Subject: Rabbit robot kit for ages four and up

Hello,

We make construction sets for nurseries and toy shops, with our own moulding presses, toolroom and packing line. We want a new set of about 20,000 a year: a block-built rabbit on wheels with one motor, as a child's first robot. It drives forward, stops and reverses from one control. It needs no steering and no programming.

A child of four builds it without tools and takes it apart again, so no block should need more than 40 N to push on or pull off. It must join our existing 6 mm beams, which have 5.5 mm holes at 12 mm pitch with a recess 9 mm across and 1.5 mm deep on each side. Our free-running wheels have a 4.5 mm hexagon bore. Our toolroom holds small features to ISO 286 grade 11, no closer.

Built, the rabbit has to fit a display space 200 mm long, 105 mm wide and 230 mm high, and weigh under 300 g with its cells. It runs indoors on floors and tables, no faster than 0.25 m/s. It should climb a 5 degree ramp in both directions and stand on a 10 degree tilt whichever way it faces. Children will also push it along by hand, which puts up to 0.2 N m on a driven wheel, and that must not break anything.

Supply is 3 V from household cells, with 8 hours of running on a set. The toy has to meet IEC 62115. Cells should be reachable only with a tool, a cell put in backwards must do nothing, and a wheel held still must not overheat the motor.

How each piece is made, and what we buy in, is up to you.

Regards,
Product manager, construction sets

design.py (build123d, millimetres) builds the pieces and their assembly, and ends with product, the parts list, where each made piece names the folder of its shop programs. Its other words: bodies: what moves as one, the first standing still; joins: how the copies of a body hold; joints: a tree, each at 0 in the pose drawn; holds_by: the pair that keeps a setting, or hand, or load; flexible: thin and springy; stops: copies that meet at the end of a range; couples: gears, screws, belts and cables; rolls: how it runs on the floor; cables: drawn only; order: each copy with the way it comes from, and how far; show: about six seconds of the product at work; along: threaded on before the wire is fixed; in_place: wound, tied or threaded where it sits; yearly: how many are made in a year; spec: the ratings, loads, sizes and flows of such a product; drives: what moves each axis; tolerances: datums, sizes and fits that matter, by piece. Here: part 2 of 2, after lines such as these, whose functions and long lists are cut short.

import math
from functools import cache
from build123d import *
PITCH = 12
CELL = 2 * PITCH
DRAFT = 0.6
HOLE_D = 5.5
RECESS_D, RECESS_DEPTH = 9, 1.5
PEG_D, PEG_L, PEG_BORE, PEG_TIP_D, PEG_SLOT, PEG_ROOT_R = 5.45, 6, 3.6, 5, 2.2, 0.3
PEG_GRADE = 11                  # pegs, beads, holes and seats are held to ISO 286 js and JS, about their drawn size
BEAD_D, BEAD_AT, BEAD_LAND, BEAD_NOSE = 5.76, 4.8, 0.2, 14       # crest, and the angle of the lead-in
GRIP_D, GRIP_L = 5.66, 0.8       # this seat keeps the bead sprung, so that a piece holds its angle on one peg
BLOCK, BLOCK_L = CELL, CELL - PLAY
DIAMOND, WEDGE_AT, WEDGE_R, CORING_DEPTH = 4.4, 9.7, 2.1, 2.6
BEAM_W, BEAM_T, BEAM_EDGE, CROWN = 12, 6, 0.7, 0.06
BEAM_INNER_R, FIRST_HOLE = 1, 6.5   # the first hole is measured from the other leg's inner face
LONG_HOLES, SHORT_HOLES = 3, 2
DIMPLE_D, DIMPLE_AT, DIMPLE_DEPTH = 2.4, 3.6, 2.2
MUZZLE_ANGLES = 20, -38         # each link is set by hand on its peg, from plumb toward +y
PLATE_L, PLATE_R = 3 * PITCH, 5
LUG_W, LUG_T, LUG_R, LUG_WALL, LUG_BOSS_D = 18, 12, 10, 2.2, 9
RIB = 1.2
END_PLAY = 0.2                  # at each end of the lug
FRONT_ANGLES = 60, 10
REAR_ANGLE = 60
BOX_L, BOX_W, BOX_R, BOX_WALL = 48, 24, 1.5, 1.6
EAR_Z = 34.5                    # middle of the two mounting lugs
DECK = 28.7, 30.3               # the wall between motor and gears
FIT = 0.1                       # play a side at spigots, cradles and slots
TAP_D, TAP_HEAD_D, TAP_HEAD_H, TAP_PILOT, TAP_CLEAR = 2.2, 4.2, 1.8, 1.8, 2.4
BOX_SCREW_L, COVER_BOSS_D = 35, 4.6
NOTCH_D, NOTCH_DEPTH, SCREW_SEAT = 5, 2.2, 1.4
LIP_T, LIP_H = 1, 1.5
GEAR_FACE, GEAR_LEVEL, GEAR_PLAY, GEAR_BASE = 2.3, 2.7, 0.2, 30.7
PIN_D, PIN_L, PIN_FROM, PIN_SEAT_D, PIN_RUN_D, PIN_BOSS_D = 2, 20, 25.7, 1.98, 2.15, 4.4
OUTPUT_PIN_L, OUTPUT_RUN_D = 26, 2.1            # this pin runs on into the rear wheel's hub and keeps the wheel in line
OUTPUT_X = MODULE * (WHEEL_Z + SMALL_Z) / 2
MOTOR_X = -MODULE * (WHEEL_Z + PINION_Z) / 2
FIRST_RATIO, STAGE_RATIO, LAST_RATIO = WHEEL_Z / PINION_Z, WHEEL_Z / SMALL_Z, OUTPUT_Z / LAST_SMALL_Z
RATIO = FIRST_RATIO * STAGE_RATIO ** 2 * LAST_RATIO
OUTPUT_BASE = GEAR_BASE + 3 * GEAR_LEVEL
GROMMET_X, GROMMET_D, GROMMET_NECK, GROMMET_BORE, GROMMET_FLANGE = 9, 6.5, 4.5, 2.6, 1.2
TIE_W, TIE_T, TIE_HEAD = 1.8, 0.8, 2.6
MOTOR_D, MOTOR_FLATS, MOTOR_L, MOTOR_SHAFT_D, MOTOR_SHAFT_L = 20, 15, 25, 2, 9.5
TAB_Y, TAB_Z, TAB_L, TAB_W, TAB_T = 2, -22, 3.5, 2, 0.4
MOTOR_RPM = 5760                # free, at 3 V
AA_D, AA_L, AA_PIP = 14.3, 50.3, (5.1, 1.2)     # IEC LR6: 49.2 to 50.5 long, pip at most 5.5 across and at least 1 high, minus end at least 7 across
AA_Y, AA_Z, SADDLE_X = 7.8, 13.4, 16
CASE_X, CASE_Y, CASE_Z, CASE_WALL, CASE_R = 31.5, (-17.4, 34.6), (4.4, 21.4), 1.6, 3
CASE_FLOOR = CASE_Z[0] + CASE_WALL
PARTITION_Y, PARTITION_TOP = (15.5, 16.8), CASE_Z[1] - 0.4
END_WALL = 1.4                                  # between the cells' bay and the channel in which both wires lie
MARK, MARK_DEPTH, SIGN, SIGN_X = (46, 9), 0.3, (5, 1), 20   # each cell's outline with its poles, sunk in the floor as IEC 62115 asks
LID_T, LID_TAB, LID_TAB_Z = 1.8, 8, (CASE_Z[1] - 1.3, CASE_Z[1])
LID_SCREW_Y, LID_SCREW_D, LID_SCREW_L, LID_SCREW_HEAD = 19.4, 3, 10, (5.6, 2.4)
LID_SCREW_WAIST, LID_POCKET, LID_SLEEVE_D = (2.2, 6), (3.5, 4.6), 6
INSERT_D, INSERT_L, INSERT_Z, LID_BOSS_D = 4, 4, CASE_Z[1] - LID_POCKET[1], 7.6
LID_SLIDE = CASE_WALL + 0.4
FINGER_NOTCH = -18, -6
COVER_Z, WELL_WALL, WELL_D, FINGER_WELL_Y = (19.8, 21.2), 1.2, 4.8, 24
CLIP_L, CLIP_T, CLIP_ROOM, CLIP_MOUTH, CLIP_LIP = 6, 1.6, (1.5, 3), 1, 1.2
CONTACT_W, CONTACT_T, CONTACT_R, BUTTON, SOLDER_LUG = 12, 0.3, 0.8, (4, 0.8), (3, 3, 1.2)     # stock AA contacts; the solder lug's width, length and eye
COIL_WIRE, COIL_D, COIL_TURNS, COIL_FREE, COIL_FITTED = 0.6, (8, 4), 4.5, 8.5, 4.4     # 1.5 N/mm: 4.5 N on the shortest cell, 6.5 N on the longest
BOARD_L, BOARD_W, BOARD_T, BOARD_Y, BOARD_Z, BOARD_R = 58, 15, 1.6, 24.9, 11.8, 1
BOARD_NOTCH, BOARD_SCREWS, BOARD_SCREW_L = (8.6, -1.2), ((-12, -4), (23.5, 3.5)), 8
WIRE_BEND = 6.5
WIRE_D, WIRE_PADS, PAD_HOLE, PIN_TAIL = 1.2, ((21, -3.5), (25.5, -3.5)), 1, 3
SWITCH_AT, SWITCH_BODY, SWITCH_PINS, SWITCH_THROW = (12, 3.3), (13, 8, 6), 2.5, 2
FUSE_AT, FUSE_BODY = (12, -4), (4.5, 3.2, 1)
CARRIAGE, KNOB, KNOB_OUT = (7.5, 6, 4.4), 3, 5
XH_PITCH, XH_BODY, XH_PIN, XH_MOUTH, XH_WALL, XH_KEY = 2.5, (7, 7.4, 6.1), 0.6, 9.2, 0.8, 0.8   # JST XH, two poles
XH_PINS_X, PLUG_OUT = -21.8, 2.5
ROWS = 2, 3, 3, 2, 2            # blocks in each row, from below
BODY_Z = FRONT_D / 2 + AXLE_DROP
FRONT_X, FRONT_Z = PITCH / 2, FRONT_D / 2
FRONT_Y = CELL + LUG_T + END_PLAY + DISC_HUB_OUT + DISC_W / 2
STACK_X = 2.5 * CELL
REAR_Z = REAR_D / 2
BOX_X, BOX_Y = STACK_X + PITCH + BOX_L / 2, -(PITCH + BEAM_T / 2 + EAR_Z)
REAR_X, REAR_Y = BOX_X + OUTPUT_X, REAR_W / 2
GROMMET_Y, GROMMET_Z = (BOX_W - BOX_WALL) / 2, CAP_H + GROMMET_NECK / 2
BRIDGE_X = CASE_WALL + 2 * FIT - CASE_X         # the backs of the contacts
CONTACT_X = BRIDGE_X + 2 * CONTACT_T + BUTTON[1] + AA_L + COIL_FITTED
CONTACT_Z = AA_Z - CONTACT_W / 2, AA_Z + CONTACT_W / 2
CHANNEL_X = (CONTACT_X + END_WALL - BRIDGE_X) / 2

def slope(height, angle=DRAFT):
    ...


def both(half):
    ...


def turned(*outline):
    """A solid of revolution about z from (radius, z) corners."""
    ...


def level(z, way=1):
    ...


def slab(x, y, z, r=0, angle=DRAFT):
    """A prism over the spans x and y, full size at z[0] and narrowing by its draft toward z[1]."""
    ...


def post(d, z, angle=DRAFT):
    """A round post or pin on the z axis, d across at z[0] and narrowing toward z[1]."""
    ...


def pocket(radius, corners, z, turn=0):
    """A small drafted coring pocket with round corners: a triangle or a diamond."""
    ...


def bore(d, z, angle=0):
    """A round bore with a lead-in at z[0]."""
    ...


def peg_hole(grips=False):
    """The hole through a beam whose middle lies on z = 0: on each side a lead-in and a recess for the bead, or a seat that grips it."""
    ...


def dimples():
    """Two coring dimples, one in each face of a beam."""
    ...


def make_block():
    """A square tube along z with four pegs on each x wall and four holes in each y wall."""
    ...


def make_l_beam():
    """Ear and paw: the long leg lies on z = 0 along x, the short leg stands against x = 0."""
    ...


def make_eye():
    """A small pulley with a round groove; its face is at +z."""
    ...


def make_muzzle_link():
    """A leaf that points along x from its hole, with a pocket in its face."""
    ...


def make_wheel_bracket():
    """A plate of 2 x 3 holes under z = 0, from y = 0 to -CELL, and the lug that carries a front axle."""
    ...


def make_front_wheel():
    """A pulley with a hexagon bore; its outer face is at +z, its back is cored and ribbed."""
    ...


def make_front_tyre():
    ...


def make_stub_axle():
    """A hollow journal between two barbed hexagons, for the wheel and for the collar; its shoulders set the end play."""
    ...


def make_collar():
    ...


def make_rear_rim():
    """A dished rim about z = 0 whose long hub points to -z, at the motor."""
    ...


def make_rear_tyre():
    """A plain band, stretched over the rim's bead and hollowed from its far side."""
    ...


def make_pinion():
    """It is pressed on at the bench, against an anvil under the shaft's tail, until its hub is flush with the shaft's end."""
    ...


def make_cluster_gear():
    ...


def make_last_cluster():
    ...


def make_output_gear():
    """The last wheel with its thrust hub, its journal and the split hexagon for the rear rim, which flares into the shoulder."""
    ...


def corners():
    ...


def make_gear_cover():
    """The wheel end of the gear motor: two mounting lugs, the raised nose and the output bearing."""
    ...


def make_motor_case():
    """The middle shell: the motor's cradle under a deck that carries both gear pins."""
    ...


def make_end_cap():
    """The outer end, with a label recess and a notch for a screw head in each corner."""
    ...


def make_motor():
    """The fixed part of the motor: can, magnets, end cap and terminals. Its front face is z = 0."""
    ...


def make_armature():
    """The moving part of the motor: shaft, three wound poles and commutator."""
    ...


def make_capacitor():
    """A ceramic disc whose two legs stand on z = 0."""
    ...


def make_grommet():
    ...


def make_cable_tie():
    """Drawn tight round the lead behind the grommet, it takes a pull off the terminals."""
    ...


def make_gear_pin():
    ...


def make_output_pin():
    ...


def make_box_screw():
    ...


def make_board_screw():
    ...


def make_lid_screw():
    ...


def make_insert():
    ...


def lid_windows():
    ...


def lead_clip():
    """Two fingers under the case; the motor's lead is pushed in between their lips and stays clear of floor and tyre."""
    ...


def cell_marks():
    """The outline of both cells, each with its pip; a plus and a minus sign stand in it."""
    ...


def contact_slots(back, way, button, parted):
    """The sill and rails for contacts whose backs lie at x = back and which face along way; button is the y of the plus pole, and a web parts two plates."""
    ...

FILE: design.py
def make_battery_case():
    """A tray with a bay for two AA cells, a wire channel behind its end wall, a room for the switch board, and a pad of four peg holes under it."""
    back, rim = CASE_Z
    low, high = CASE_Y[0] + CASE_WALL, CASE_Y[1] - CASE_WALL
    side, walls = CASE_X - CASE_WALL, (CASE_FLOOR, PARTITION_TOP)
    with BuildPart() as part:
        add(slab(both(CASE_X), CASE_Y, (rim, back), CASE_R))
        fillet(part.edges().group_by(Axis.Z)[0], 1)
        add(slab(both(side), (low, high), (rim, CASE_FLOOR), CASE_R - CASE_WALL), mode=Mode.SUBTRACT)
        add(slab(both(CASE_X - CASE_R), (CASE_Y[0], low), (rim, rim + LID_T)))
        add(slab(both(PITCH), both(PITCH), (back, 0), PLATE_R))
        extrude(level(CASE_FLOOR) * cell_marks(), amount=-MARK_DEPTH, mode=Mode.SUBTRACT)
        with Locations((0, 0, BEAM_T / 2)):
            with GridLocations(PITCH, PITCH, 2, 2):
                add(peg_hole(), mode=Mode.SUBTRACT)
            with PolarLocations(PITCH / 2 + DIMPLE_AT, 4):
                add(dimples(), mode=Mode.SUBTRACT)
        add(pocket(DIAMOND / math.sqrt(2), 4, (0, back)), mode=Mode.SUBTRACT)
        add(slab((-side - 0.3, CONTACT_X + END_WALL), PARTITION_Y, walls))
        add(slab((CONTACT_X, CONTACT_X + END_WALL), (low - 0.3, PARTITION_Y[1]), walls))
        for y in both(AA_Y):
            add(slab((CONTACT_X - 1, CHANNEL_X), (y - SOLDER_LUG[0] / 2 - 0.3, y + SOLDER_LUG[0] / 2 + 0.3), (rim, CONTACT_Z[1] - CONTACT_T - FIT)), mode=Mode.SUBTRACT)
        across = PARTITION_Y[0] - 1, PARTITION_Y[1] + 1
        add(slab(FINGER_NOTCH, across, (rim, AA_Z)), mode=Mode.SUBTRACT)
        add(slab((FINGER_NOTCH[1] - 1, LID_SLEEVE_D / 2 + 0.4), across, (rim, INSERT_Z)), mode=Mode.SUBTRACT)
        add(lead_clip())
        for x in both(SADDLE_X):
            with BuildPart():
                add(slab((x - RIB / 2, x + RIB / 2), (low - 0.3, PARTITION_Y[0] + 0.3), (CASE_FLOOR - MARK_DEPTH, AA_Z - 3)))
                with Locations([(x, y, AA_Z) for y in both(AA_Y)]):
                    Cylinder(AA_D / 2 + 0.1, 2 * RIB, rotation=(0, 90, 0), mode=Mode.SUBTRACT)
        add(contact_slots(BRIDGE_X, 1, AA_Y, parted=False))
        add(contact_slots(CONTACT_X, -1, -AA_Y, parted=True))
        with Locations((0, LID_SCREW_Y)):
            add(post(LID_BOSS_D, (CASE_FLOOR, INSERT_Z)))
            add(post(INSERT_D, (INSERT_Z, CASE_FLOOR + 0.5)), mode=Mode.SUBTRACT)
        with Locations([(x, BOARD_Y + y) for x, y in BOARD_SCREWS]):
            add(post(COVER_BOSS_D, (CASE_FLOOR, BOARD_Z)))
            add(bore(TAP_PILOT, (BOARD_Z, CASE_FLOOR), DRAFT), mode=Mode.SUBTRACT)
        add(slab((-BOARD_L / 2 + 1, -BOARD_L / 2 + 1 + RIB), (PARTITION_Y[1] - 0.3, high + 0.3), (CASE_FLOOR, BOARD_Z)))
        top = BOARD_Z + BOARD_T
        add(slab((-CASE_X - 1, -side + 0.3), (BOARD_Y - XH_BODY[1] / 2 - 0.4, BOARD_Y + XH_BODY[1] / 2 + 0.4), (rim, top - 0.3)), mode=Mode.SUBTRACT)
        reach = KNOB / 2 + SWITCH_THROW + 0.5
        add(slab((SWITCH_AT[0] - reach, SWITCH_AT[0] + reach), (high - 0.3, CASE_Y[1] + 1), (rim, top + 1)), mode=Mode.SUBTRACT)
        add(lid_windows(), mode=Mode.SUBTRACT)
    return part.part


def make_battery_lid():
    """Two tabs slide into the case's low wall and one captive screw holds it; its ribs keep cells and contacts down."""
    rim = CASE_Z[1]
    edge = CASE_Y[0] + CASE_WALL + 0.3
    span = edge + LID_SLIDE, PARTITION_Y[0] - LID_SLIDE - 0.5
    with BuildPart() as part:
        add(slab(both(CASE_X), CASE_Y, (rim, rim + LID_T), CASE_R))
        fillet(part.edges().group_by(Axis.Z)[-1], BEAM_EDGE)
        add(slab(both(CASE_X + 1), (CASE_Y[0] - 1, edge), (rim + LID_T, rim)), mode=Mode.SUBTRACT)
        for x in both(SADDLE_X):
            add(slab((x - LID_TAB / 2, x + LID_TAB / 2), (CASE_Y[0] + 0.2, edge + 2.5), LID_TAB_Z[::-1]))
            add(slab((x - RIB / 2, x + RIB / 2), span, (rim, AA_Z + AA_D / 2 + 0.25)))
        for x in (BRIDGE_X, BRIDGE_X + LIP_T), (CONTACT_X - LIP_T, CONTACT_X):
            add(slab(x, span, (rim, CONTACT_Z[1] + 2 * FIT)))
        with Locations((0, LID_SCREW_Y)):
            add(post(LID_SLEEVE_D, (rim, INSERT_Z)))
            add(post(LID_POCKET[0], (INSERT_Z, rim)), mode=Mode.SUBTRACT)
            add(post(LID_SCREW_D, (rim + LID_T, rim), 0), mode=Mode.SUBTRACT)
    return part.part


def make_board_cover():
    """It stays on when the cells are changed. The board's screws sit in its two wells, and the wide one lets a finger lift a cell."""
    under, top = COVER_Z
    foot, floor = BOARD_Z + BOARD_T, BOARD_Z + BOARD_T + WELL_WALL
    near, side = PARTITION_Y[1] + FIT, CASE_X - CASE_WALL - 2 * FIT
    with BuildPart() as part:
        add(slab(both(side), (near, CASE_Y[1] - CASE_WALL - 2 * FIT), COVER_Z, CASE_R - CASE_WALL))
        add(slab((FINGER_NOTCH[0] - WELL_WALL, FINGER_NOTCH[1] + WELL_WALL), (near, FINGER_WELL_Y + WELL_WALL), (under, foot)))
        add(slab(FINGER_NOTCH, (near - 2, FINGER_WELL_Y), (top, floor), 1), mode=Mode.SUBTRACT)
        with Locations((BOARD_SCREWS[1][0], BOARD_Y + BOARD_SCREWS[1][1])):
            add(post(WELL_D + 2 * WELL_WALL, (under, foot)))
            add(post(WELL_D, (top, floor)), mode=Mode.SUBTRACT)
        with Locations([(x, BOARD_Y + y) for x, y in BOARD_SCREWS]):
            add(post(TAP_CLEAR, (floor, foot), 0), mode=Mode.SUBTRACT)
        sleeve = LID_SLEEVE_D / 2 + 0.3
        add(slab(both(sleeve), (near - sleeve, LID_SCREW_Y + LID_SLIDE + sleeve), (top, under), sleeve - 0.3), mode=Mode.SUBTRACT)
    return part.part


@cache
def coil():
    """A conical spring on z = 0 with a flat half turn at each end. It is COIL_FREE high when free, and is drawn a little into its cell."""
    steps, rise = round(12 * COIL_TURNS), COIL_FITTED + 0.3 - COIL_WIRE
    turns = [COIL_TURNS * k / steps for k in range(steps + 1)]
    radii = [(COIL_D[0] + (COIL_D[1] - COIL_D[0]) * t / COIL_TURNS) / 2 for t in turns]
    heights = [COIL_WIRE / 2 - FIT + rise * min(max(t - 0.5, 0) / (COIL_TURNS - 1), 1) for t in turns]
    with BuildPart() as part:
        with BuildLine() as path:
            Spline([Vector(r, 0, z).rotate(Axis.Z, 360 * t) for t, r, z in zip(turns, radii, heights)])
        with BuildSketch(Plane(path.line @ 0, z_dir=path.line % 0)):
            Circle(COIL_WIRE / 2)
        sweep()
    return part.part


def contact(buttons=(), coils=(), lug=False):
    """A stock contact plate on z = 0 with a button or a coil at each y; its solder lug, at the top (+x), is bent back."""
    poles = *buttons, *coils
    with BuildPart() as part:
        with BuildSketch():
            RectangleRounded(CONTACT_W, CONTACT_W + max(poles) - min(poles), CONTACT_R)
        extrude(amount=CONTACT_T)
        for y in buttons:
            with Locations((0, y, CONTACT_T)):
                add(post(BUTTON[0], (0, BUTTON[1]), 35))
        for y in coils:
            with Locations((0, y, CONTACT_T)):
                add(coil())
        if lug:
            with BuildSketch(Plane.YZ.offset(CONTACT_W / 2)):
                Rectangle(*SOLDER_LUG[:2], align=(Align.CENTER, Align.MAX))
                with Locations((0, CONTACT_X - CHANNEL_X + 0.2)):
                    Circle(SOLDER_LUG[2] / 2, mode=Mode.SUBTRACT)
            extrude(amount=-CONTACT_T)
    return part.part


def make_end_contact():
    return contact(buttons=[0], lug=True)


def make_spring_contact():
    return contact(coils=[0], lug=True)


def make_bridge_contact():
    return contact(buttons=[-AA_Y], coils=[AA_Y])


def make_cell():
    r, shoulder = AA_D / 2, AA_L - AA_PIP[1]
    with BuildPart() as part:
        add(turned((0, 0), (r - 0.4, 0), (r, 0.5), (r, shoulder - 0.5), (r - 0.4, shoulder), (AA_PIP[0] / 2, shoulder), (AA_PIP[0] / 2, AA_L), (0, AA_L)))
    return part.part


def switch_pins():
    return [(i * SWITCH_PINS, j * SWITCH_PINS / 2) for j in both(1) for i in (-1, 0, 1)]


def board_outline():
    notch, depth = BOARD_NOTCH
    with BuildSketch() as outline:
        Rectangle(BOARD_L, BOARD_W)
        with Locations((0, depth)):
            Rectangle(notch, BOARD_W, align=(Align.CENTER, Align.MAX), mode=Mode.SUBTRACT)
        fillet(outline.vertices(), BOARD_R)
    return outline.sketch


def make_switch_board():
    with BuildPart() as part:
        with BuildSketch():
            add(board_outline())
            with Locations(*BOARD_SCREWS):
                Circle(TAP_CLEAR / 2, mode=Mode.SUBTRACT)
            with Locations(*WIRE_PADS, *[(XH_PINS_X, y) for y in both(XH_PITCH / 2)], *[(SWITCH_AT[0] + x, SWITCH_AT[1] + y) for x, y in switch_pins()]):
                Circle(PAD_HOLE / 2, mode=Mode.SUBTRACT)
        extrude(amount=BOARD_T)
    return part.part


def make_switch():
    """The body of the slide switch, standing on z = 0 with its knob's slot toward +y."""
    height = SWITCH_BODY[2]
    with BuildPart() as part:
        Box(*SWITCH_BODY, align=(Align.CENTER, Align.CENTER, Align.MIN))
        with Locations((0, 0, height / 2)):
            Box(CARRIAGE[0] + 2 * SWITCH_THROW, CARRIAGE[1] + 0.1, CARRIAGE[2] + 0.1, mode=Mode.SUBTRACT)
            Box(KNOB + 2 * SWITCH_THROW + 0.4, SWITCH_BODY[1], KNOB + 0.2, align=(Align.CENTER, Align.MIN, Align.CENTER), mode=Mode.SUBTRACT)
        with Locations(*switch_pins()):
            add(post(PAD_HOLE - 0.2, (0, -PIN_TAIL), 0))
    return part.part


def make_switch_slider():
    with BuildPart() as part:
        with Locations((0, 0, SWITCH_BODY[2] / 2)):
            Box(*CARRIAGE)
            Box(KNOB, SWITCH_BODY[1] / 2 + KNOB_OUT, KNOB, align=(Align.CENTER, Align.MIN, Align.CENTER))
        chamfer(part.edges().group_by(Axis.Y)[-1], 0.4)
    return part.part


def make_fuse():
    """The resettable fuse, flat on the board at z = 0."""
    with BuildPart() as part:
        Box(*FUSE_BODY, align=(Align.CENTER, Align.CENTER, Align.MIN))
    return part.part


def make_socket():
    """The keyed motor socket: its legs go down at the origin and its mouth looks toward -x."""
    depth, width, height = XH_BODY
    with BuildPart() as part:
        with Locations((-XH_MOUTH, 0, height / 2)):
            Box(*XH_BODY, align=(Align.MIN, Align.CENTER, Align.CENTER))
            Box(depth - XH_WALL, width - 2 * XH_WALL, height - 2 * XH_WALL, align=(Align.MIN, Align.CENTER, Align.CENTER), mode=Mode.SUBTRACT)
            with GridLocations(0, XH_PITCH, 1, 2):
                Box(depth / 2, XH_KEY + 0.2, height, align=(Align.MIN, Align.CENTER, Align.MIN), mode=Mode.SUBTRACT)
        with Locations([(XH_PIN / 2, y, (height + XH_PIN) / 2) for y in both(XH_PITCH / 2)]):
            Box(XH_MOUTH - 2, XH_PIN, XH_PIN, align=(Align.MAX, Align.CENTER, Align.MAX))
            Box(XH_PIN, XH_PIN, height / 2 + PIN_TAIL, align=(Align.MAX, Align.CENTER, Align.MAX))
    return part.part


def make_plug():
    """The plug on the motor's lead, in the socket's coordinates."""
    depth, width, height = XH_BODY
    with BuildPart() as part:
        with Locations((-XH_MOUTH, 0, height / 2)):
            Box(depth - XH_WALL, width - 2 * XH_WALL + 0.04, height - 2 * XH_WALL + 0.04, align=(Align.MIN, Align.CENTER, Align.CENTER))
            Box(PLUG_OUT, width - 0.4, height - 0.6, align=(Align.MAX, Align.CENTER, Align.CENTER))
            with GridLocations(0, XH_PITCH, 1, 2):
                Box(depth / 2 - 0.2, XH_KEY, height / 2 - 0.3, align=(Align.MIN, Align.CENTER, Align.MIN))
        with Locations([(0, y, height / 2) for y in both(XH_PITCH / 2)]):
            Box(XH_MOUTH - 1.5, XH_PIN, XH_PIN, align=(Align.MAX, Align.CENTER, Align.CENTER), mode=Mode.SUBTRACT)
    return part.part


def place(origin, x_dir, z_dir):
    return Plane(origin, x_dir=x_dir, z_dir=z_dir).location


X, Y, Z = Vector(1, 0, 0), Vector(0, 1, 0), Vector(0, 0, 1)
GEAR_MOTOR = place((BOX_X, BOX_Y, REAR_Z), X, Y)
BATTERY = place((STACK_X, PITCH, REAR_Z), -X, Y)
BOARD_TOP = BATTERY * Pos(0, BOARD_Y, BOARD_Z + BOARD_T)


def row_z(row):
    return BODY_Z + (row + 0.5) * CELL


def row_ys(row):
    return [(k - (ROWS[row] - 1) / 2) * CELL for k in range(ROWS[row])]


def row_places(*rows):
    """Rows take turns: pegs up and down in the even ones, to front and back in the odd ones."""
    return [place((PITCH, y, row_z(row)), X if row % 2 else Z, Y) for row in rows for y in row_ys(row)]


def wheel_place(x, y, z, way, angle):
    """On an axis along y, facing way, turned so that its own x stands angle above the rear."""
    return place((x, y, z), X.rotate(Axis.Y, -angle), way * Y)


if __name__ == "__main__":
    block, l_beam, eye, muzzle_link = make_block(), make_l_beam(), make_eye(), make_muzzle_link()
    bracket, front_wheel, front_tyre, stub_axle, collar = make_wheel_bracket(), make_front_wheel(), make_front_tyre(), make_stub_axle(), make_collar()
    cluster_gear, box_screw, cell, board_screw = make_cluster_gear(), make_box_screw(), make_cell(), make_board_screw()
    fronts = list(zip(both(1), FRONT_ANGLES))
    rear = wheel_place(REAR_X, REAR_Y, REAR_Z, 1, REAR_ANGLE)
    motor = GEAR_MOTOR * Pos(MOTOR_X, 0, DECK[0])
    grommet = GEAR_MOTOR * Location((GROMMET_X, GROMMET_Y, GROMMET_Z), (90, 0, 0))
    corner = FIRST_HOLE + BEAM_T + PITCH / 2
    assembly = Compound(children=[
        *[at * block for at in row_places(0, 1)],  # Green block
        *[at * block for at in row_places(2, 3, 4)],  # Yellow block
        place((STACK_X - CELL, 0, row_z(1)), Z, Y) * block,  # Orange block-1
        place((STACK_X, 0, row_z(1)), X, Y) * block,  # Orange block-2
        place((STACK_X, 0, row_z(0)), Z, X) * block,  # Orange block-3
        place((STACK_X, 0, row_z(-1)), Y, X) * block,  # Orange block-4
        *[place((PITCH + corner, y, row_z(4) + PITCH), Z, -X) * l_beam for y in both(1.5 * PITCH)],  # L-beam
        *[place((0, y, row_z(1) + corner), -Z, -X) * l_beam for y in both(2.5 * PITCH)],  # L-beam
        *[place((-BEAM_T / 2, y, row_z(3) + PITCH / 2), Z, -X) * eye for y in both(1.5 * PITCH)],  # Eye
        *[place((-BEAM_T / 2, y, row_z(3) - PITCH / 2), (-Z).rotate(Axis.X, a), -X) * muzzle_link for y, a in zip(both(-PITCH / 2), MUZZLE_ANGLES)],  # Muzzle link
        *[Location((FRONT_X, 0, BODY_Z), (0, 0, turn)) * bracket for turn in (0, 180)],  # Wheel bracket
        *[wheel_place(FRONT_X, way * FRONT_Y, FRONT_Z, way, a) * front_wheel for way, a in fronts],  # Front wheel
        *[wheel_place(FRONT_X, way * FRONT_Y, FRONT_Z, way, a) * front_tyre for way, a in fronts],  # Front tyre
        *[wheel_place(FRONT_X, way * (CELL + LUG_T / 2), FRONT_Z, way, a) * stub_axle for way, a in fronts],  # Stub axle
        *[wheel_place(FRONT_X, way * (CELL - END_PLAY), FRONT_Z, -way, a) * collar for way, a in fronts],  # Collar
        rear * make_rear_rim(),  # Rear rim-1
        rear * make_rear_tyre(),  # Rear tyre-1
        GEAR_MOTOR * make_gear_cover(),  # Gear cover-1
        GEAR_MOTOR * make_motor_case(),  # Motor case-1
        GEAR_MOTOR * make_end_cap(),  # End cap-1
        *[GEAR_MOTOR * at * Location((0, 0, NOTCH_DEPTH), (180, 0, 0)) * box_screw for at in corners().local_locations],  # Box screw
        motor * make_motor(),  # Motor-1
        motor * make_armature(),  # Armature-1
        motor * Pos(MOTOR_FLATS / 2 + TAB_L - 1.5, 0, TAB_Z + TAB_T / 2) * make_capacitor(),  # Capacitor-1
        grommet * make_grommet(),  # Grommet-1
        grommet * Pos(0, 0, BOX_WALL / 2 + GROMMET_FLANGE) * make_cable_tie(),  # Cable tie-1
        GEAR_MOTOR * Pos(MOTOR_X, 0, GEAR_BASE) * make_pinion(),  # Pinion-1
        GEAR_MOTOR * Pos(0, 0, PIN_FROM) * make_gear_pin(),  # Gear pin-1
        GEAR_MOTOR * Pos(OUTPUT_X, 0, PIN_FROM) * make_output_pin(),  # Output pin-1
        *[GEAR_MOTOR * Pos(k * OUTPUT_X, 0, GEAR_BASE + k * GEAR_LEVEL) * cluster_gear for k in range(2)],  # Cluster gear
        GEAR_MOTOR * Pos(0, 0, OUTPUT_BASE - GEAR_LEVEL) * make_last_cluster(),  # Last cluster-1
        GEAR_MOTOR * Pos(OUTPUT_X, 0, OUTPUT_BASE) * make_output_gear(),  # Output gear-1
        BATTERY * make_battery_case(),  # Battery case-1
        BATTERY * make_battery_lid(),  # Battery lid-1
        BATTERY * Pos(0, LID_SCREW_Y, INSERT_Z) * make_insert(),  # Insert-1
        BATTERY * Pos(0, LID_SCREW_Y, CASE_Z[1] + LID_T) * make_lid_screw(),  # Lid screw-1
        BATTERY * place((CONTACT_X, -AA_Y, AA_Z), Z, -X) * make_end_contact(),  # End contact-1
        BATTERY * place((CONTACT_X, AA_Y, AA_Z), Z, -X) * make_spring_contact(),  # Spring contact-1
        BATTERY * place((BRIDGE_X, 0, AA_Z), Z, X) * make_bridge_contact(),  # Bridge contact-1
        *[BATTERY * place((x + way * (CONTACT_T + COIL_FITTED), -way * AA_Y, AA_Z), Z, way * X) * cell for x, way in ((BRIDGE_X, 1), (CONTACT_X, -1))],  # Cell
        BATTERY * Pos(0, BOARD_Y, BOARD_Z) * make_switch_board(),  # Switch board-1
        BATTERY * make_board_cover(),  # Board cover-1
        *[BOARD_TOP * Pos(*at, WELL_WALL) * board_screw for at in BOARD_SCREWS],  # Board screw
        BOARD_TOP * Pos(*SWITCH_AT) * make_switch(),  # Switch-1
        BOARD_TOP * Pos(*SWITCH_AT) * make_switch_slider(),  # Switch slider-1
        BOARD_TOP * Pos(*FUSE_AT) * make_fuse(),  # Fuse-1
        BOARD_TOP * Pos(XH_PINS_X, 0) * make_socket(),  # Socket-1
        BOARD_TOP * Pos(XH_PINS_X, 0) * make_plug(),  # Plug-1
    ])


def made(folder, material, finish, **more):
    return {"folder": folder, "material": material, "finish": finish, **more}


def point(frame, *at):
    return list((frame * Pos(*at)).position)


def copies(piece, *numbers):
    return [f"{piece}-{n}" for n in numbers]


def put(names, way=None, travel=PITCH):
    return {"put": [names] if isinstance(names, str) else names, **({"from": list(way), "travel": travel} if way else {})}


def axle(name, x, y, z):
    return {"name": name, "type": "hinge", "on": "frame", "moves": name, "at": [x, y, z], "axis": [0, 1, 0]}


def wire(finish, *through):
    return {"d": WIRE_D, "finish": finish, "through": [["frame", list(at), list(way.normalized())] for at, way in through]}


def motor_wire(side, finish):
    """One core of the motor's lead: from the plug down behind the case, through its clip, under the orange stack and up through the grommet."""
    apart = side * (WIRE_D + FIT) / 2
    x, y, z = point(BOARD_TOP, XH_PINS_X - XH_MOUTH - PLUG_OUT, 0, XH_BODY[2] / 2)
    gx, gy, gz = point(GEAR_MOTOR, GROMMET_X, GROMMET_Y + BOX_WALL / 2 + GROMMET_FLANGE, GROMMET_Z)
    low, under = REAR_Z + CASE_Y[0] - CLIP_ROOM[1] / 2 + FIT, gz - WIRE_BEND + 1
    tab = point(GEAR_MOTOR, MOTOR_X + MOTOR_FLATS / 2 + TAB_L, side * TAB_Y, DECK[0] + TAB_Z)
    return wire(finish,
                ((x, y, z + side * XH_PITCH / 2), X), ((x + WIRE_BEND + apart, y, z - WIRE_BEND), -Z), ((x + WIRE_BEND + apart, y, low + WIRE_BEND), -Z),
                ((x, y, low - apart), -X), ((STACK_X + WIRE_BEND, y, low - apart), -X), ((STACK_X, y - WIRE_BEND + 1, low - apart), -Y),
                ((STACK_X, PITCH + CASE_Z[0], low - apart), -Y), ((STACK_X + 8, 2, under - apart), X - Y),
                ((BOX_X - 6, -16, under - apart), X - Y), ((gx, gy + WIRE_BEND - 1, under - apart), -Y), ((gx, gy - apart, gz), Z),
                ((gx, gy - apart, gz + BOX_WALL + 2 * GROMMET_FLANGE + TIE_W), Z), (tab, -X))


def cell_wire(finish, y, pad, height):
    """From a contact's lug behind the end wall, down and along the channel at this height, and up into its pad under the board."""
    lug, bend = CONTACT_Z[1] - CONTACT_T, 4 * WIRE_D
    through = [((CHANNEL_X, y, lug), -Y), ((CHANNEL_X, y, height + bend), -Y), ((CHANNEL_X, y + bend, height), Z), ((CHANNEL_X, PARTITION_Y[1], height), Z),
               ((pad[0], BOARD_Y + pad[1], BOARD_Z), Y)]
    return wire(finish, *[(point(BATTERY, *at), way) for at, way in through])


def gauged(holes, pegs=()):
    """The bands on a piece's drawing, from a point in each peg hole or seat, and on each peg and bead."""
    return {"features": [{"at": list(at), "size": f"{band}{PEG_GRADE}"} for band, points in (("JS", holes), ("js", pegs)) for at in points]}


FOUR = [(u, v) for u in both(PITCH / 2) for v in both(PITCH / 2)]
BLOCK_BANDS = gauged(
    holes=[(u, y, v) for y in both((BLOCK - BEAM_T) / 2) for u, v in FOUR],
    pegs=[(x, u, v + r) for height, r in ((PEG_L / 2, PEG_D / 2 - slope(PEG_L / 2)), (BEAD_AT + BEAD_LAND / 2, BEAD_D / 2))
          for x in both(BLOCK / 2 + height) for u, v in FOUR])
GRIP_BANDS = gauged([(HOLE_D / 2, 0, 0), *[(GRIP_D / 2, 0, z) for z in both(BEAM_T / 2 - RECESS_DEPTH + GRIP_L / 2)]])
BEAM_HOLES = [BEAM_T + FIRST_HOLE + k * PITCH for k in range(LONG_HOLES)]
BODY = [copies("Green block", 1, 2), copies("Green block", 3, 4, 5), copies("Yellow block", 1, 2, 3), copies("Yellow block", 4, 5), copies("Yellow block", 6, 7)]
PEGGED = [
    *[(a, b) for row in range(len(ROWS) - 1) for a, ya in zip(BODY[row], row_ys(row)) for b, yb in zip(BODY[row + 1], row_ys(row + 1)) if abs(ya - yb) < CELL],
    ("Green block-4", "Orange block-1"), *[(f"Orange block-{k}", f"Orange block-{k + 1}") for k in (1, 2, 3)],
    *zip(copies("L-beam", 1, 2), BODY[4]), *zip(copies("L-beam", 3, 4), BODY[1][::2]), *zip(copies("Wheel bracket", 1, 2), BODY[0]),
    *zip(copies("Eye", 1, 2), BODY[3]), *zip(copies("Muzzle link", 2, 1), BODY[3]),
    ("Gear cover-1", "Orange block-4"), ("Battery case-1", "Orange block-4"),
]
PINS = ["Gear pin-1", "Output pin-1"]
BLACK, GREY, WHITE = "#17151b plastic", "#a79fb8 plastic", "#f1efe8 plastic"
MOTOR = "brushed DC motor, 130 frame, 3 V, 5760 rpm, 0.15 A free, 1.1 A stalled, knurled shaft"
CONTACT = {"finish": "nickel", "material": "spring steel"}
COIL = f"conical coil spring {COIL_FREE} free, 1.5 N/mm"
SWITCH = "slide switch, two poles, on-off-on with detents, right angle, 6 V 1.5 A"

product = {
    "name": "Robotami Kids block rabbit",
    "yearly": 20000,
    "pieces": {
        "Green block": made("block", "ABS", "#55d416 plastic"),
        "Yellow block": made("block", "ABS", "#fad100 plastic"),
        "Orange block": made("block", "ABS", "#f8421a plastic"),
        "L-beam": made("l_beam", "ABS", BLACK),
        "Eye": made("eye", "ABS", GREY),
        "Muzzle link": made("muzzle_link", "ABS", "#1238d8 plastic"),
        "Wheel bracket": made("wheel_bracket", "ABS", BLACK),
        "Front wheel": made("front_wheel", "ABS", GREY),
        "Front tyre": {"bought": "ORING 34x3.5", "finish": "black rubber"},
        "Stub axle": made("stub_axle", "acetal (POM)", BLACK),
        "Collar": made("collar", "TPE", GREY),
        "Rear rim": made("rear_rim", "ABS", GREY),
        "Rear tyre": made("rear_tyre", "rubber NR", "black rubber"),
        "Gear cover": made("gear_cover", "ABS", BLACK),
        "Motor case": made("motor_case", "ABS", BLACK),
        "End cap": made("end_cap", "ABS", BLACK),
        "Box screw": {"bought": f"TAPPING {TAP_D}x{BOX_SCREW_L}", "finish": "blackened steel"},
        "Motor": {"bought": MOTOR, "finish": "zinc steel", "material": "steel", "grams": 12},
        "Armature": {"bought": MOTOR, "finish": "copper", "material": "steel", "grams": 5},
        "Capacitor": {"bought": "ceramic disc capacitor 100 nF 50 V", "finish": "#c98a2b plastic", "material": "ceramic", "grams": 0.2},
        "Grommet": {"bought": "rubber grommet, bore 2.6, for a 4.5 hole in a 1.6 wall", "finish": "black rubber", "material": "rubber", "grams": 0.1},
        "Cable tie": {"bought": "cable tie 1.8 wide, trimmed", "finish": WHITE, "material": "PA6", "grams": 0.05},
        "Pinion": made("pinion", "acetal (POM)", WHITE),
        "Gear pin": {"bought": f"gear shaft {PIN_D} x {PIN_L}, ground, knurled at one end", "finish": "steel", "material": "steel", "grams": 0.5},
        "Output pin": {"bought": f"gear shaft {PIN_D} x {OUTPUT_PIN_L}, ground, knurled at one end", "finish": "steel", "material": "steel", "grams": 0.6},
        "Cluster gear": made("cluster_gear", "acetal (POM)", WHITE),
        "Last cluster": made("last_cluster", "acetal (POM)", WHITE),
        "Output gear": made("output_gear", "acetal (POM)", WHITE),
        "Battery case": made("battery_case", "ABS", BLACK),
        "Battery lid": made("battery_lid", "ABS", BLACK),
        "Board cover": made("board_cover", "ABS", BLACK),
        "Insert": {"bought": f"INSERT M{LID_SCREW_D}x{INSERT_L}"},
        "Lid screw": {"bought": f"captive pan head screw M{LID_SCREW_D} x {LID_SCREW_L}, waisted", "finish": "zinc steel", "material": "steel", "grams": 0.8,
                      "threads": [{"male": True, "d": LID_SCREW_D, "pitch": 0.5, "from": [0, 0, -LID_SCREW_WAIST[1]], "to": [0, 0, -LID_SCREW_L]}]},
        "End contact": {"bought": "AA battery contact, plus, 12 x 12, with button and solder lug", **CONTACT, "grams": 0.4},
        "Spring contact": {"bought": f"AA battery contact, minus, 12 x 12, with {COIL} and solder lug", **CONTACT, "grams": 0.5, "flexible": True},
        "Bridge contact": {"bought": f"AA battery contact, double, 27.6 x 12, with button and {COIL}", **CONTACT, "grams": 1, "flexible": True},
        "Cell": {"bought": "CELL AA", "grams": 23},
        "Switch board": made("switch_board", "FR4", "green"),
        "Board screw": {"bought": f"TAPPING {TAP_D}x{BOARD_SCREW_L}"},
        "Switch": {"bought": SWITCH, "finish": "zinc steel", "material": "steel", "grams": 1},
        "Switch slider": {"bought": SWITCH, "finish": BLACK, "material": "PA6", "grams": 0.3},
        "Fuse": {"bought": "resettable fuse, size 1812, holds 0.3 A, trips by 0.6 A", "finish": BLACK, "material": "ceramic", "grams": 0.05},
        "Socket": {"bought": "socket JST S2B-XH-A, two poles, 3 A", "finish": WHITE, "material": "PA6", "grams": 0.3},
        "Plug": {"bought": "plug JST XHP-2, two poles, 3 A", "finish": WHITE, "material": "PA6", "grams": 0.3},
    },
    # Eyes and muzzle links can be turned by hand against the grip of their pegs; here they belong to the frame
    "bodies": {
        "frame": ["Green block-4"],
        "rear wheel": ["Output gear-1", "Rear rim-1", "Rear tyre-1"],
        "left front wheel": ["Front wheel-1", "Front tyre-1", "Stub axle-1", "Collar-1"],
        "right front wheel": ["Front wheel-2", "Front tyre-2", "Stub axle-2", "Collar-2"],
        "third gear": ["Last cluster-1"],
        "second gear": ["Cluster gear-2"],
        "first gear": ["Cluster gear-1"],
        "rotor": ["Armature-1", "Pinion-1"],
        "switch": ["Switch slider-1"],
    },
    "joins": [
        *[[a, b, "snap"] for a, b in PEGGED],
        *[[f"{piece}-{n}", f"Stub axle-{n}", "snap"] for n in (1, 2) for piece in ("Front wheel", "Collar")],
        ["Rear rim-1", "Output gear-1", "snap"],
        ["Rear tyre-1", "Rear rim-1", "press"],     # stretched on; it is drawn at its free bore
        ["Pinion-1", "Armature-1", "press"],        # the shaft's knurl, 2.15 over the crests, is drawn plain
        *[[pin, "Motor case-1", "press"] for pin in PINS],
        ["Insert-1", "Battery case-1", "press"],    # knurled and melted in
        ["Plug-1", "Socket-1", "press"],            # held by the small detents of the XH housing
        ["Capacitor-1", "Motor-1", "solder"], ["Switch-1", "Switch board-1", "solder"], ["Socket-1", "Switch board-1", "solder"],
        ["Fuse-1", "Switch board-1", "solder"],
    ],
    "tolerances": {
        **{f"{colour} block": BLOCK_BANDS for colour in ("Green", "Yellow", "Orange")},
        "L-beam": gauged([(x, 0, BEAM_T / 2) for x in BEAM_HOLES] + [(BEAM_T / 2, 0, z) for z in BEAM_HOLES[:SHORT_HOLES]]),
        "Eye": GRIP_BANDS,
        "Muzzle link": GRIP_BANDS,
        "Wheel bracket": gauged([(x, y - PITCH, -BEAM_T / 2) for x in (-PITCH, 0, PITCH) for y in both(PITCH / 2)]),
        "Gear cover": gauged([(x, y, EAR_Z) for x in both((BOX_L + PITCH) / 2) for y in both(PITCH / 2)]),
        "Battery case": gauged([(u, v, BEAM_T / 2) for u, v in FOUR]),
    },
    "joints": [
        axle("rear wheel", REAR_X, REAR_Y, REAR_Z),
        axle("left front wheel", FRONT_X, -FRONT_Y, FRONT_Z),
        axle("right front wheel", FRONT_X, FRONT_Y, FRONT_Z),
        *[axle(name, *point(GEAR_MOTOR, x, 0, GEAR_BASE + k * GEAR_LEVEL))
          for name, x, k in (("third gear", 0, 2), ("second gear", OUTPUT_X, 1), ("first gear", 0, 0), ("rotor", MOTOR_X, 0))],
        {"name": "switch", "type": "slide", "on": "frame", "moves": "switch", "at": point(BOARD_TOP, *SWITCH_AT, SWITCH_BODY[2] / 2), "axis": [-1, 0, 0],
         "range": list(both(SWITCH_THROW)), "holds_by": ["Switch slider-1", "Switch-1"]},
    ],
    "stops": [{"joint": "switch", "at": end, "between": ["Switch slider-1", "Switch-1"]} for end in both(SWITCH_THROW)],
    "couples": [
        {"follows": "third gear", "drive": "rear wheel", "ratio": -LAST_RATIO, "between": ["Last cluster-1", "Output gear-1"]},
        {"follows": "second gear", "drive": "third gear", "ratio": -STAGE_RATIO, "between": ["Cluster gear-2", "Last cluster-1"]},
        {"follows": "first gear", "drive": "second gear", "ratio": -STAGE_RATIO, "between": ["Cluster gear-1", "Cluster gear-2"]},
        {"follows": "rotor", "drive": "first gear", "ratio": -FIRST_RATIO, "between": ["Pinion-1", "Cluster gear-1"]},
    ],
    # The motor gives 4.3 mN m an ampere above its free 0.15 A; 97.2 to 1 at 65% makes that 0.27 N m at the wheel, and 59 rpm, or 0.21 m/s, running free.
    # The rated torque takes 0.24 A, the peak 0.44 A. A slope of 10 degrees asks 0.02 N m, and the tyre slips at about 0.03, so only a held wheel stalls it.
    "drives": [{"joint": "rear wheel", "by": ["Motor-1", "Armature-1"], "rated": 0.025, "peak": 0.08, "speed": round(6 * MOTOR_RPM / RATIO), "brake": False}],
    "rolls": {"along": [-1, 0, 0], "driven_by": "rear wheel",
              "wheels": [["rear wheel", "Rear tyre-1"], ["left front wheel", "Front tyre-1"], ["right front wheel", "Front tyre-2"]]},
    # One rail: 3 V from two AA cells in series, 0.15 A running free and 0.26 A with the tyre slipping; wires 26 AWG (2 A), plug 3 A, switch 1.5 A.
    # Cells > end contacts > red and black wire in their channel > switch board: resettable fuse > slide switch (forward, off, reverse) > socket.
    # The fuse holds 0.3 A and trips by 0.6 A. Through cells, fuse and wires a stalled motor draws 0.88 A at 3 V and 0.65 A at 2.4 V, so it trips;
    # what the fuse lets pass puts under 1 W into the motor.
    # On weaker cells it may never trip, so the motor also needs a thermal cut-out on its can, which the model lacks.
    # Plug > two-core lead > clip > grommet > the motor's terminals, with 100 nF across them.
    # The switch's middle position is the stop and cuts both poles. There is no controller, brake, encoder or sensor.
    "cables": [
        cell_wire("red plastic", -AA_Y, WIRE_PADS[0], CASE_FLOOR + WIRE_D / 2 + FIT),
        cell_wire("black plastic", AA_Y, WIRE_PADS[1], CASE_FLOOR + 3 * WIRE_D / 2 + 2 * FIT),
        motor_wire(-1, "red plastic"),
        motor_wire(1, "black plastic"),
    ],

    "order": [
        {"group": "motor", "steps": [put(["Motor-1", "Armature-1"]), put("Pinion-1", Y), put("Capacitor-1", X)]},
        {"group": "gear motor", "steps": [
            put("Motor case-1"), put(PINS, Y), put("@motor", -Y, 40),
            *[put(gear, Y, 20) for gear in (*copies("Cluster gear", 1, 2), "Last cluster-1", "Output gear-1")],
            put("Gear cover-1", Y, 36), put("Grommet-1", -Y), {"put": ["Cable tie-1"], "in_place": "tied"}, put("End cap-1", -Y), put(copies("Box screw", 1, 2, 3, 4), -Y, 40)]},
        {"group": "board", "steps": [put("Switch board-1"), put("Fuse-1", Y), put(["Switch-1", "Switch slider-1"], Y), put("Socket-1", Y)]},
        {"group": "battery", "steps": [
            put("Battery case-1"), put("Insert-1", Y), put(["End contact-1", "Spring contact-1", "Bridge contact-1"], Y, 20), put("@board", Y, 20),
            put("Board cover-1", Y), put(copies("Board screw", 1, 2), Y, 20), put(copies("Cell", 1, 2), Y, 20),
            {"put": ["Battery lid-1"], "path": [[0, 0, LID_SLIDE], [0, PITCH, 0]]}, put("Lid screw-1", Y)]},
        {"group": "rear wheel", "steps": [put("Rear rim-1"), put("Rear tyre-1", Y, 20)]},
        *[{"group": f"front wheel {n}", "steps": [put(f"Front wheel-{n}"), put(f"Front tyre-{n}", way * Y), put(f"Stub axle-{n}", -way * Y)]}
          for n, way in zip((1, 2), both(1))],
        put("Green block-4"),
        *[put(name, -Z) for name in (*BODY[0], *copies("Wheel bracket", 1, 2))],
        *[put(name, Z) for name in (*BODY[1][::2], *BODY[2], *BODY[3], *BODY[4])],
        *[step for n, way in zip((1, 2), both(1)) for step in (put(f"@front wheel {n}", way * Y, 20), put(f"Collar-{n}", -way * Y, 8))],
        put("Orange block-1", X), put("Orange block-2", X), put("Orange block-3", -Z), put("Orange block-4", -Z),
        put("@gear motor", -Y, 30), put("@rear wheel", Y, 20),
        put(copies("L-beam", 1, 2), Z), put(copies("L-beam", 3, 4), -X), put(copies("Eye", 1, 2), -X), put(copies("Muzzle link", 1, 2), -X),
        put("@battery", Y), put("Plug-1", X),
    ],
    "show": [
        {"move": {"switch": SWITCH_THROW}, "seconds": 0.4},
        {"move": {"rear wheel": -720}, "seconds": 2.3, "steady": True},
        {"move": {"switch": -SWITCH_THROW}, "seconds": 0.6},
        {"move": {"rear wheel": 0}, "seconds": 2.3, "steady": True},
        {"move": {"switch": 0}, "seconds": 0.4},
    ],
    "spec": {"size": [173, 93, 208], "grams": 260, "volts": 3, "watts": 0.6, "run_hours": 8,
             "loads": [{"joint": "rear wheel", "newton_metres": 0.2}]},     # a child who pushes it along drives the motor backward
}
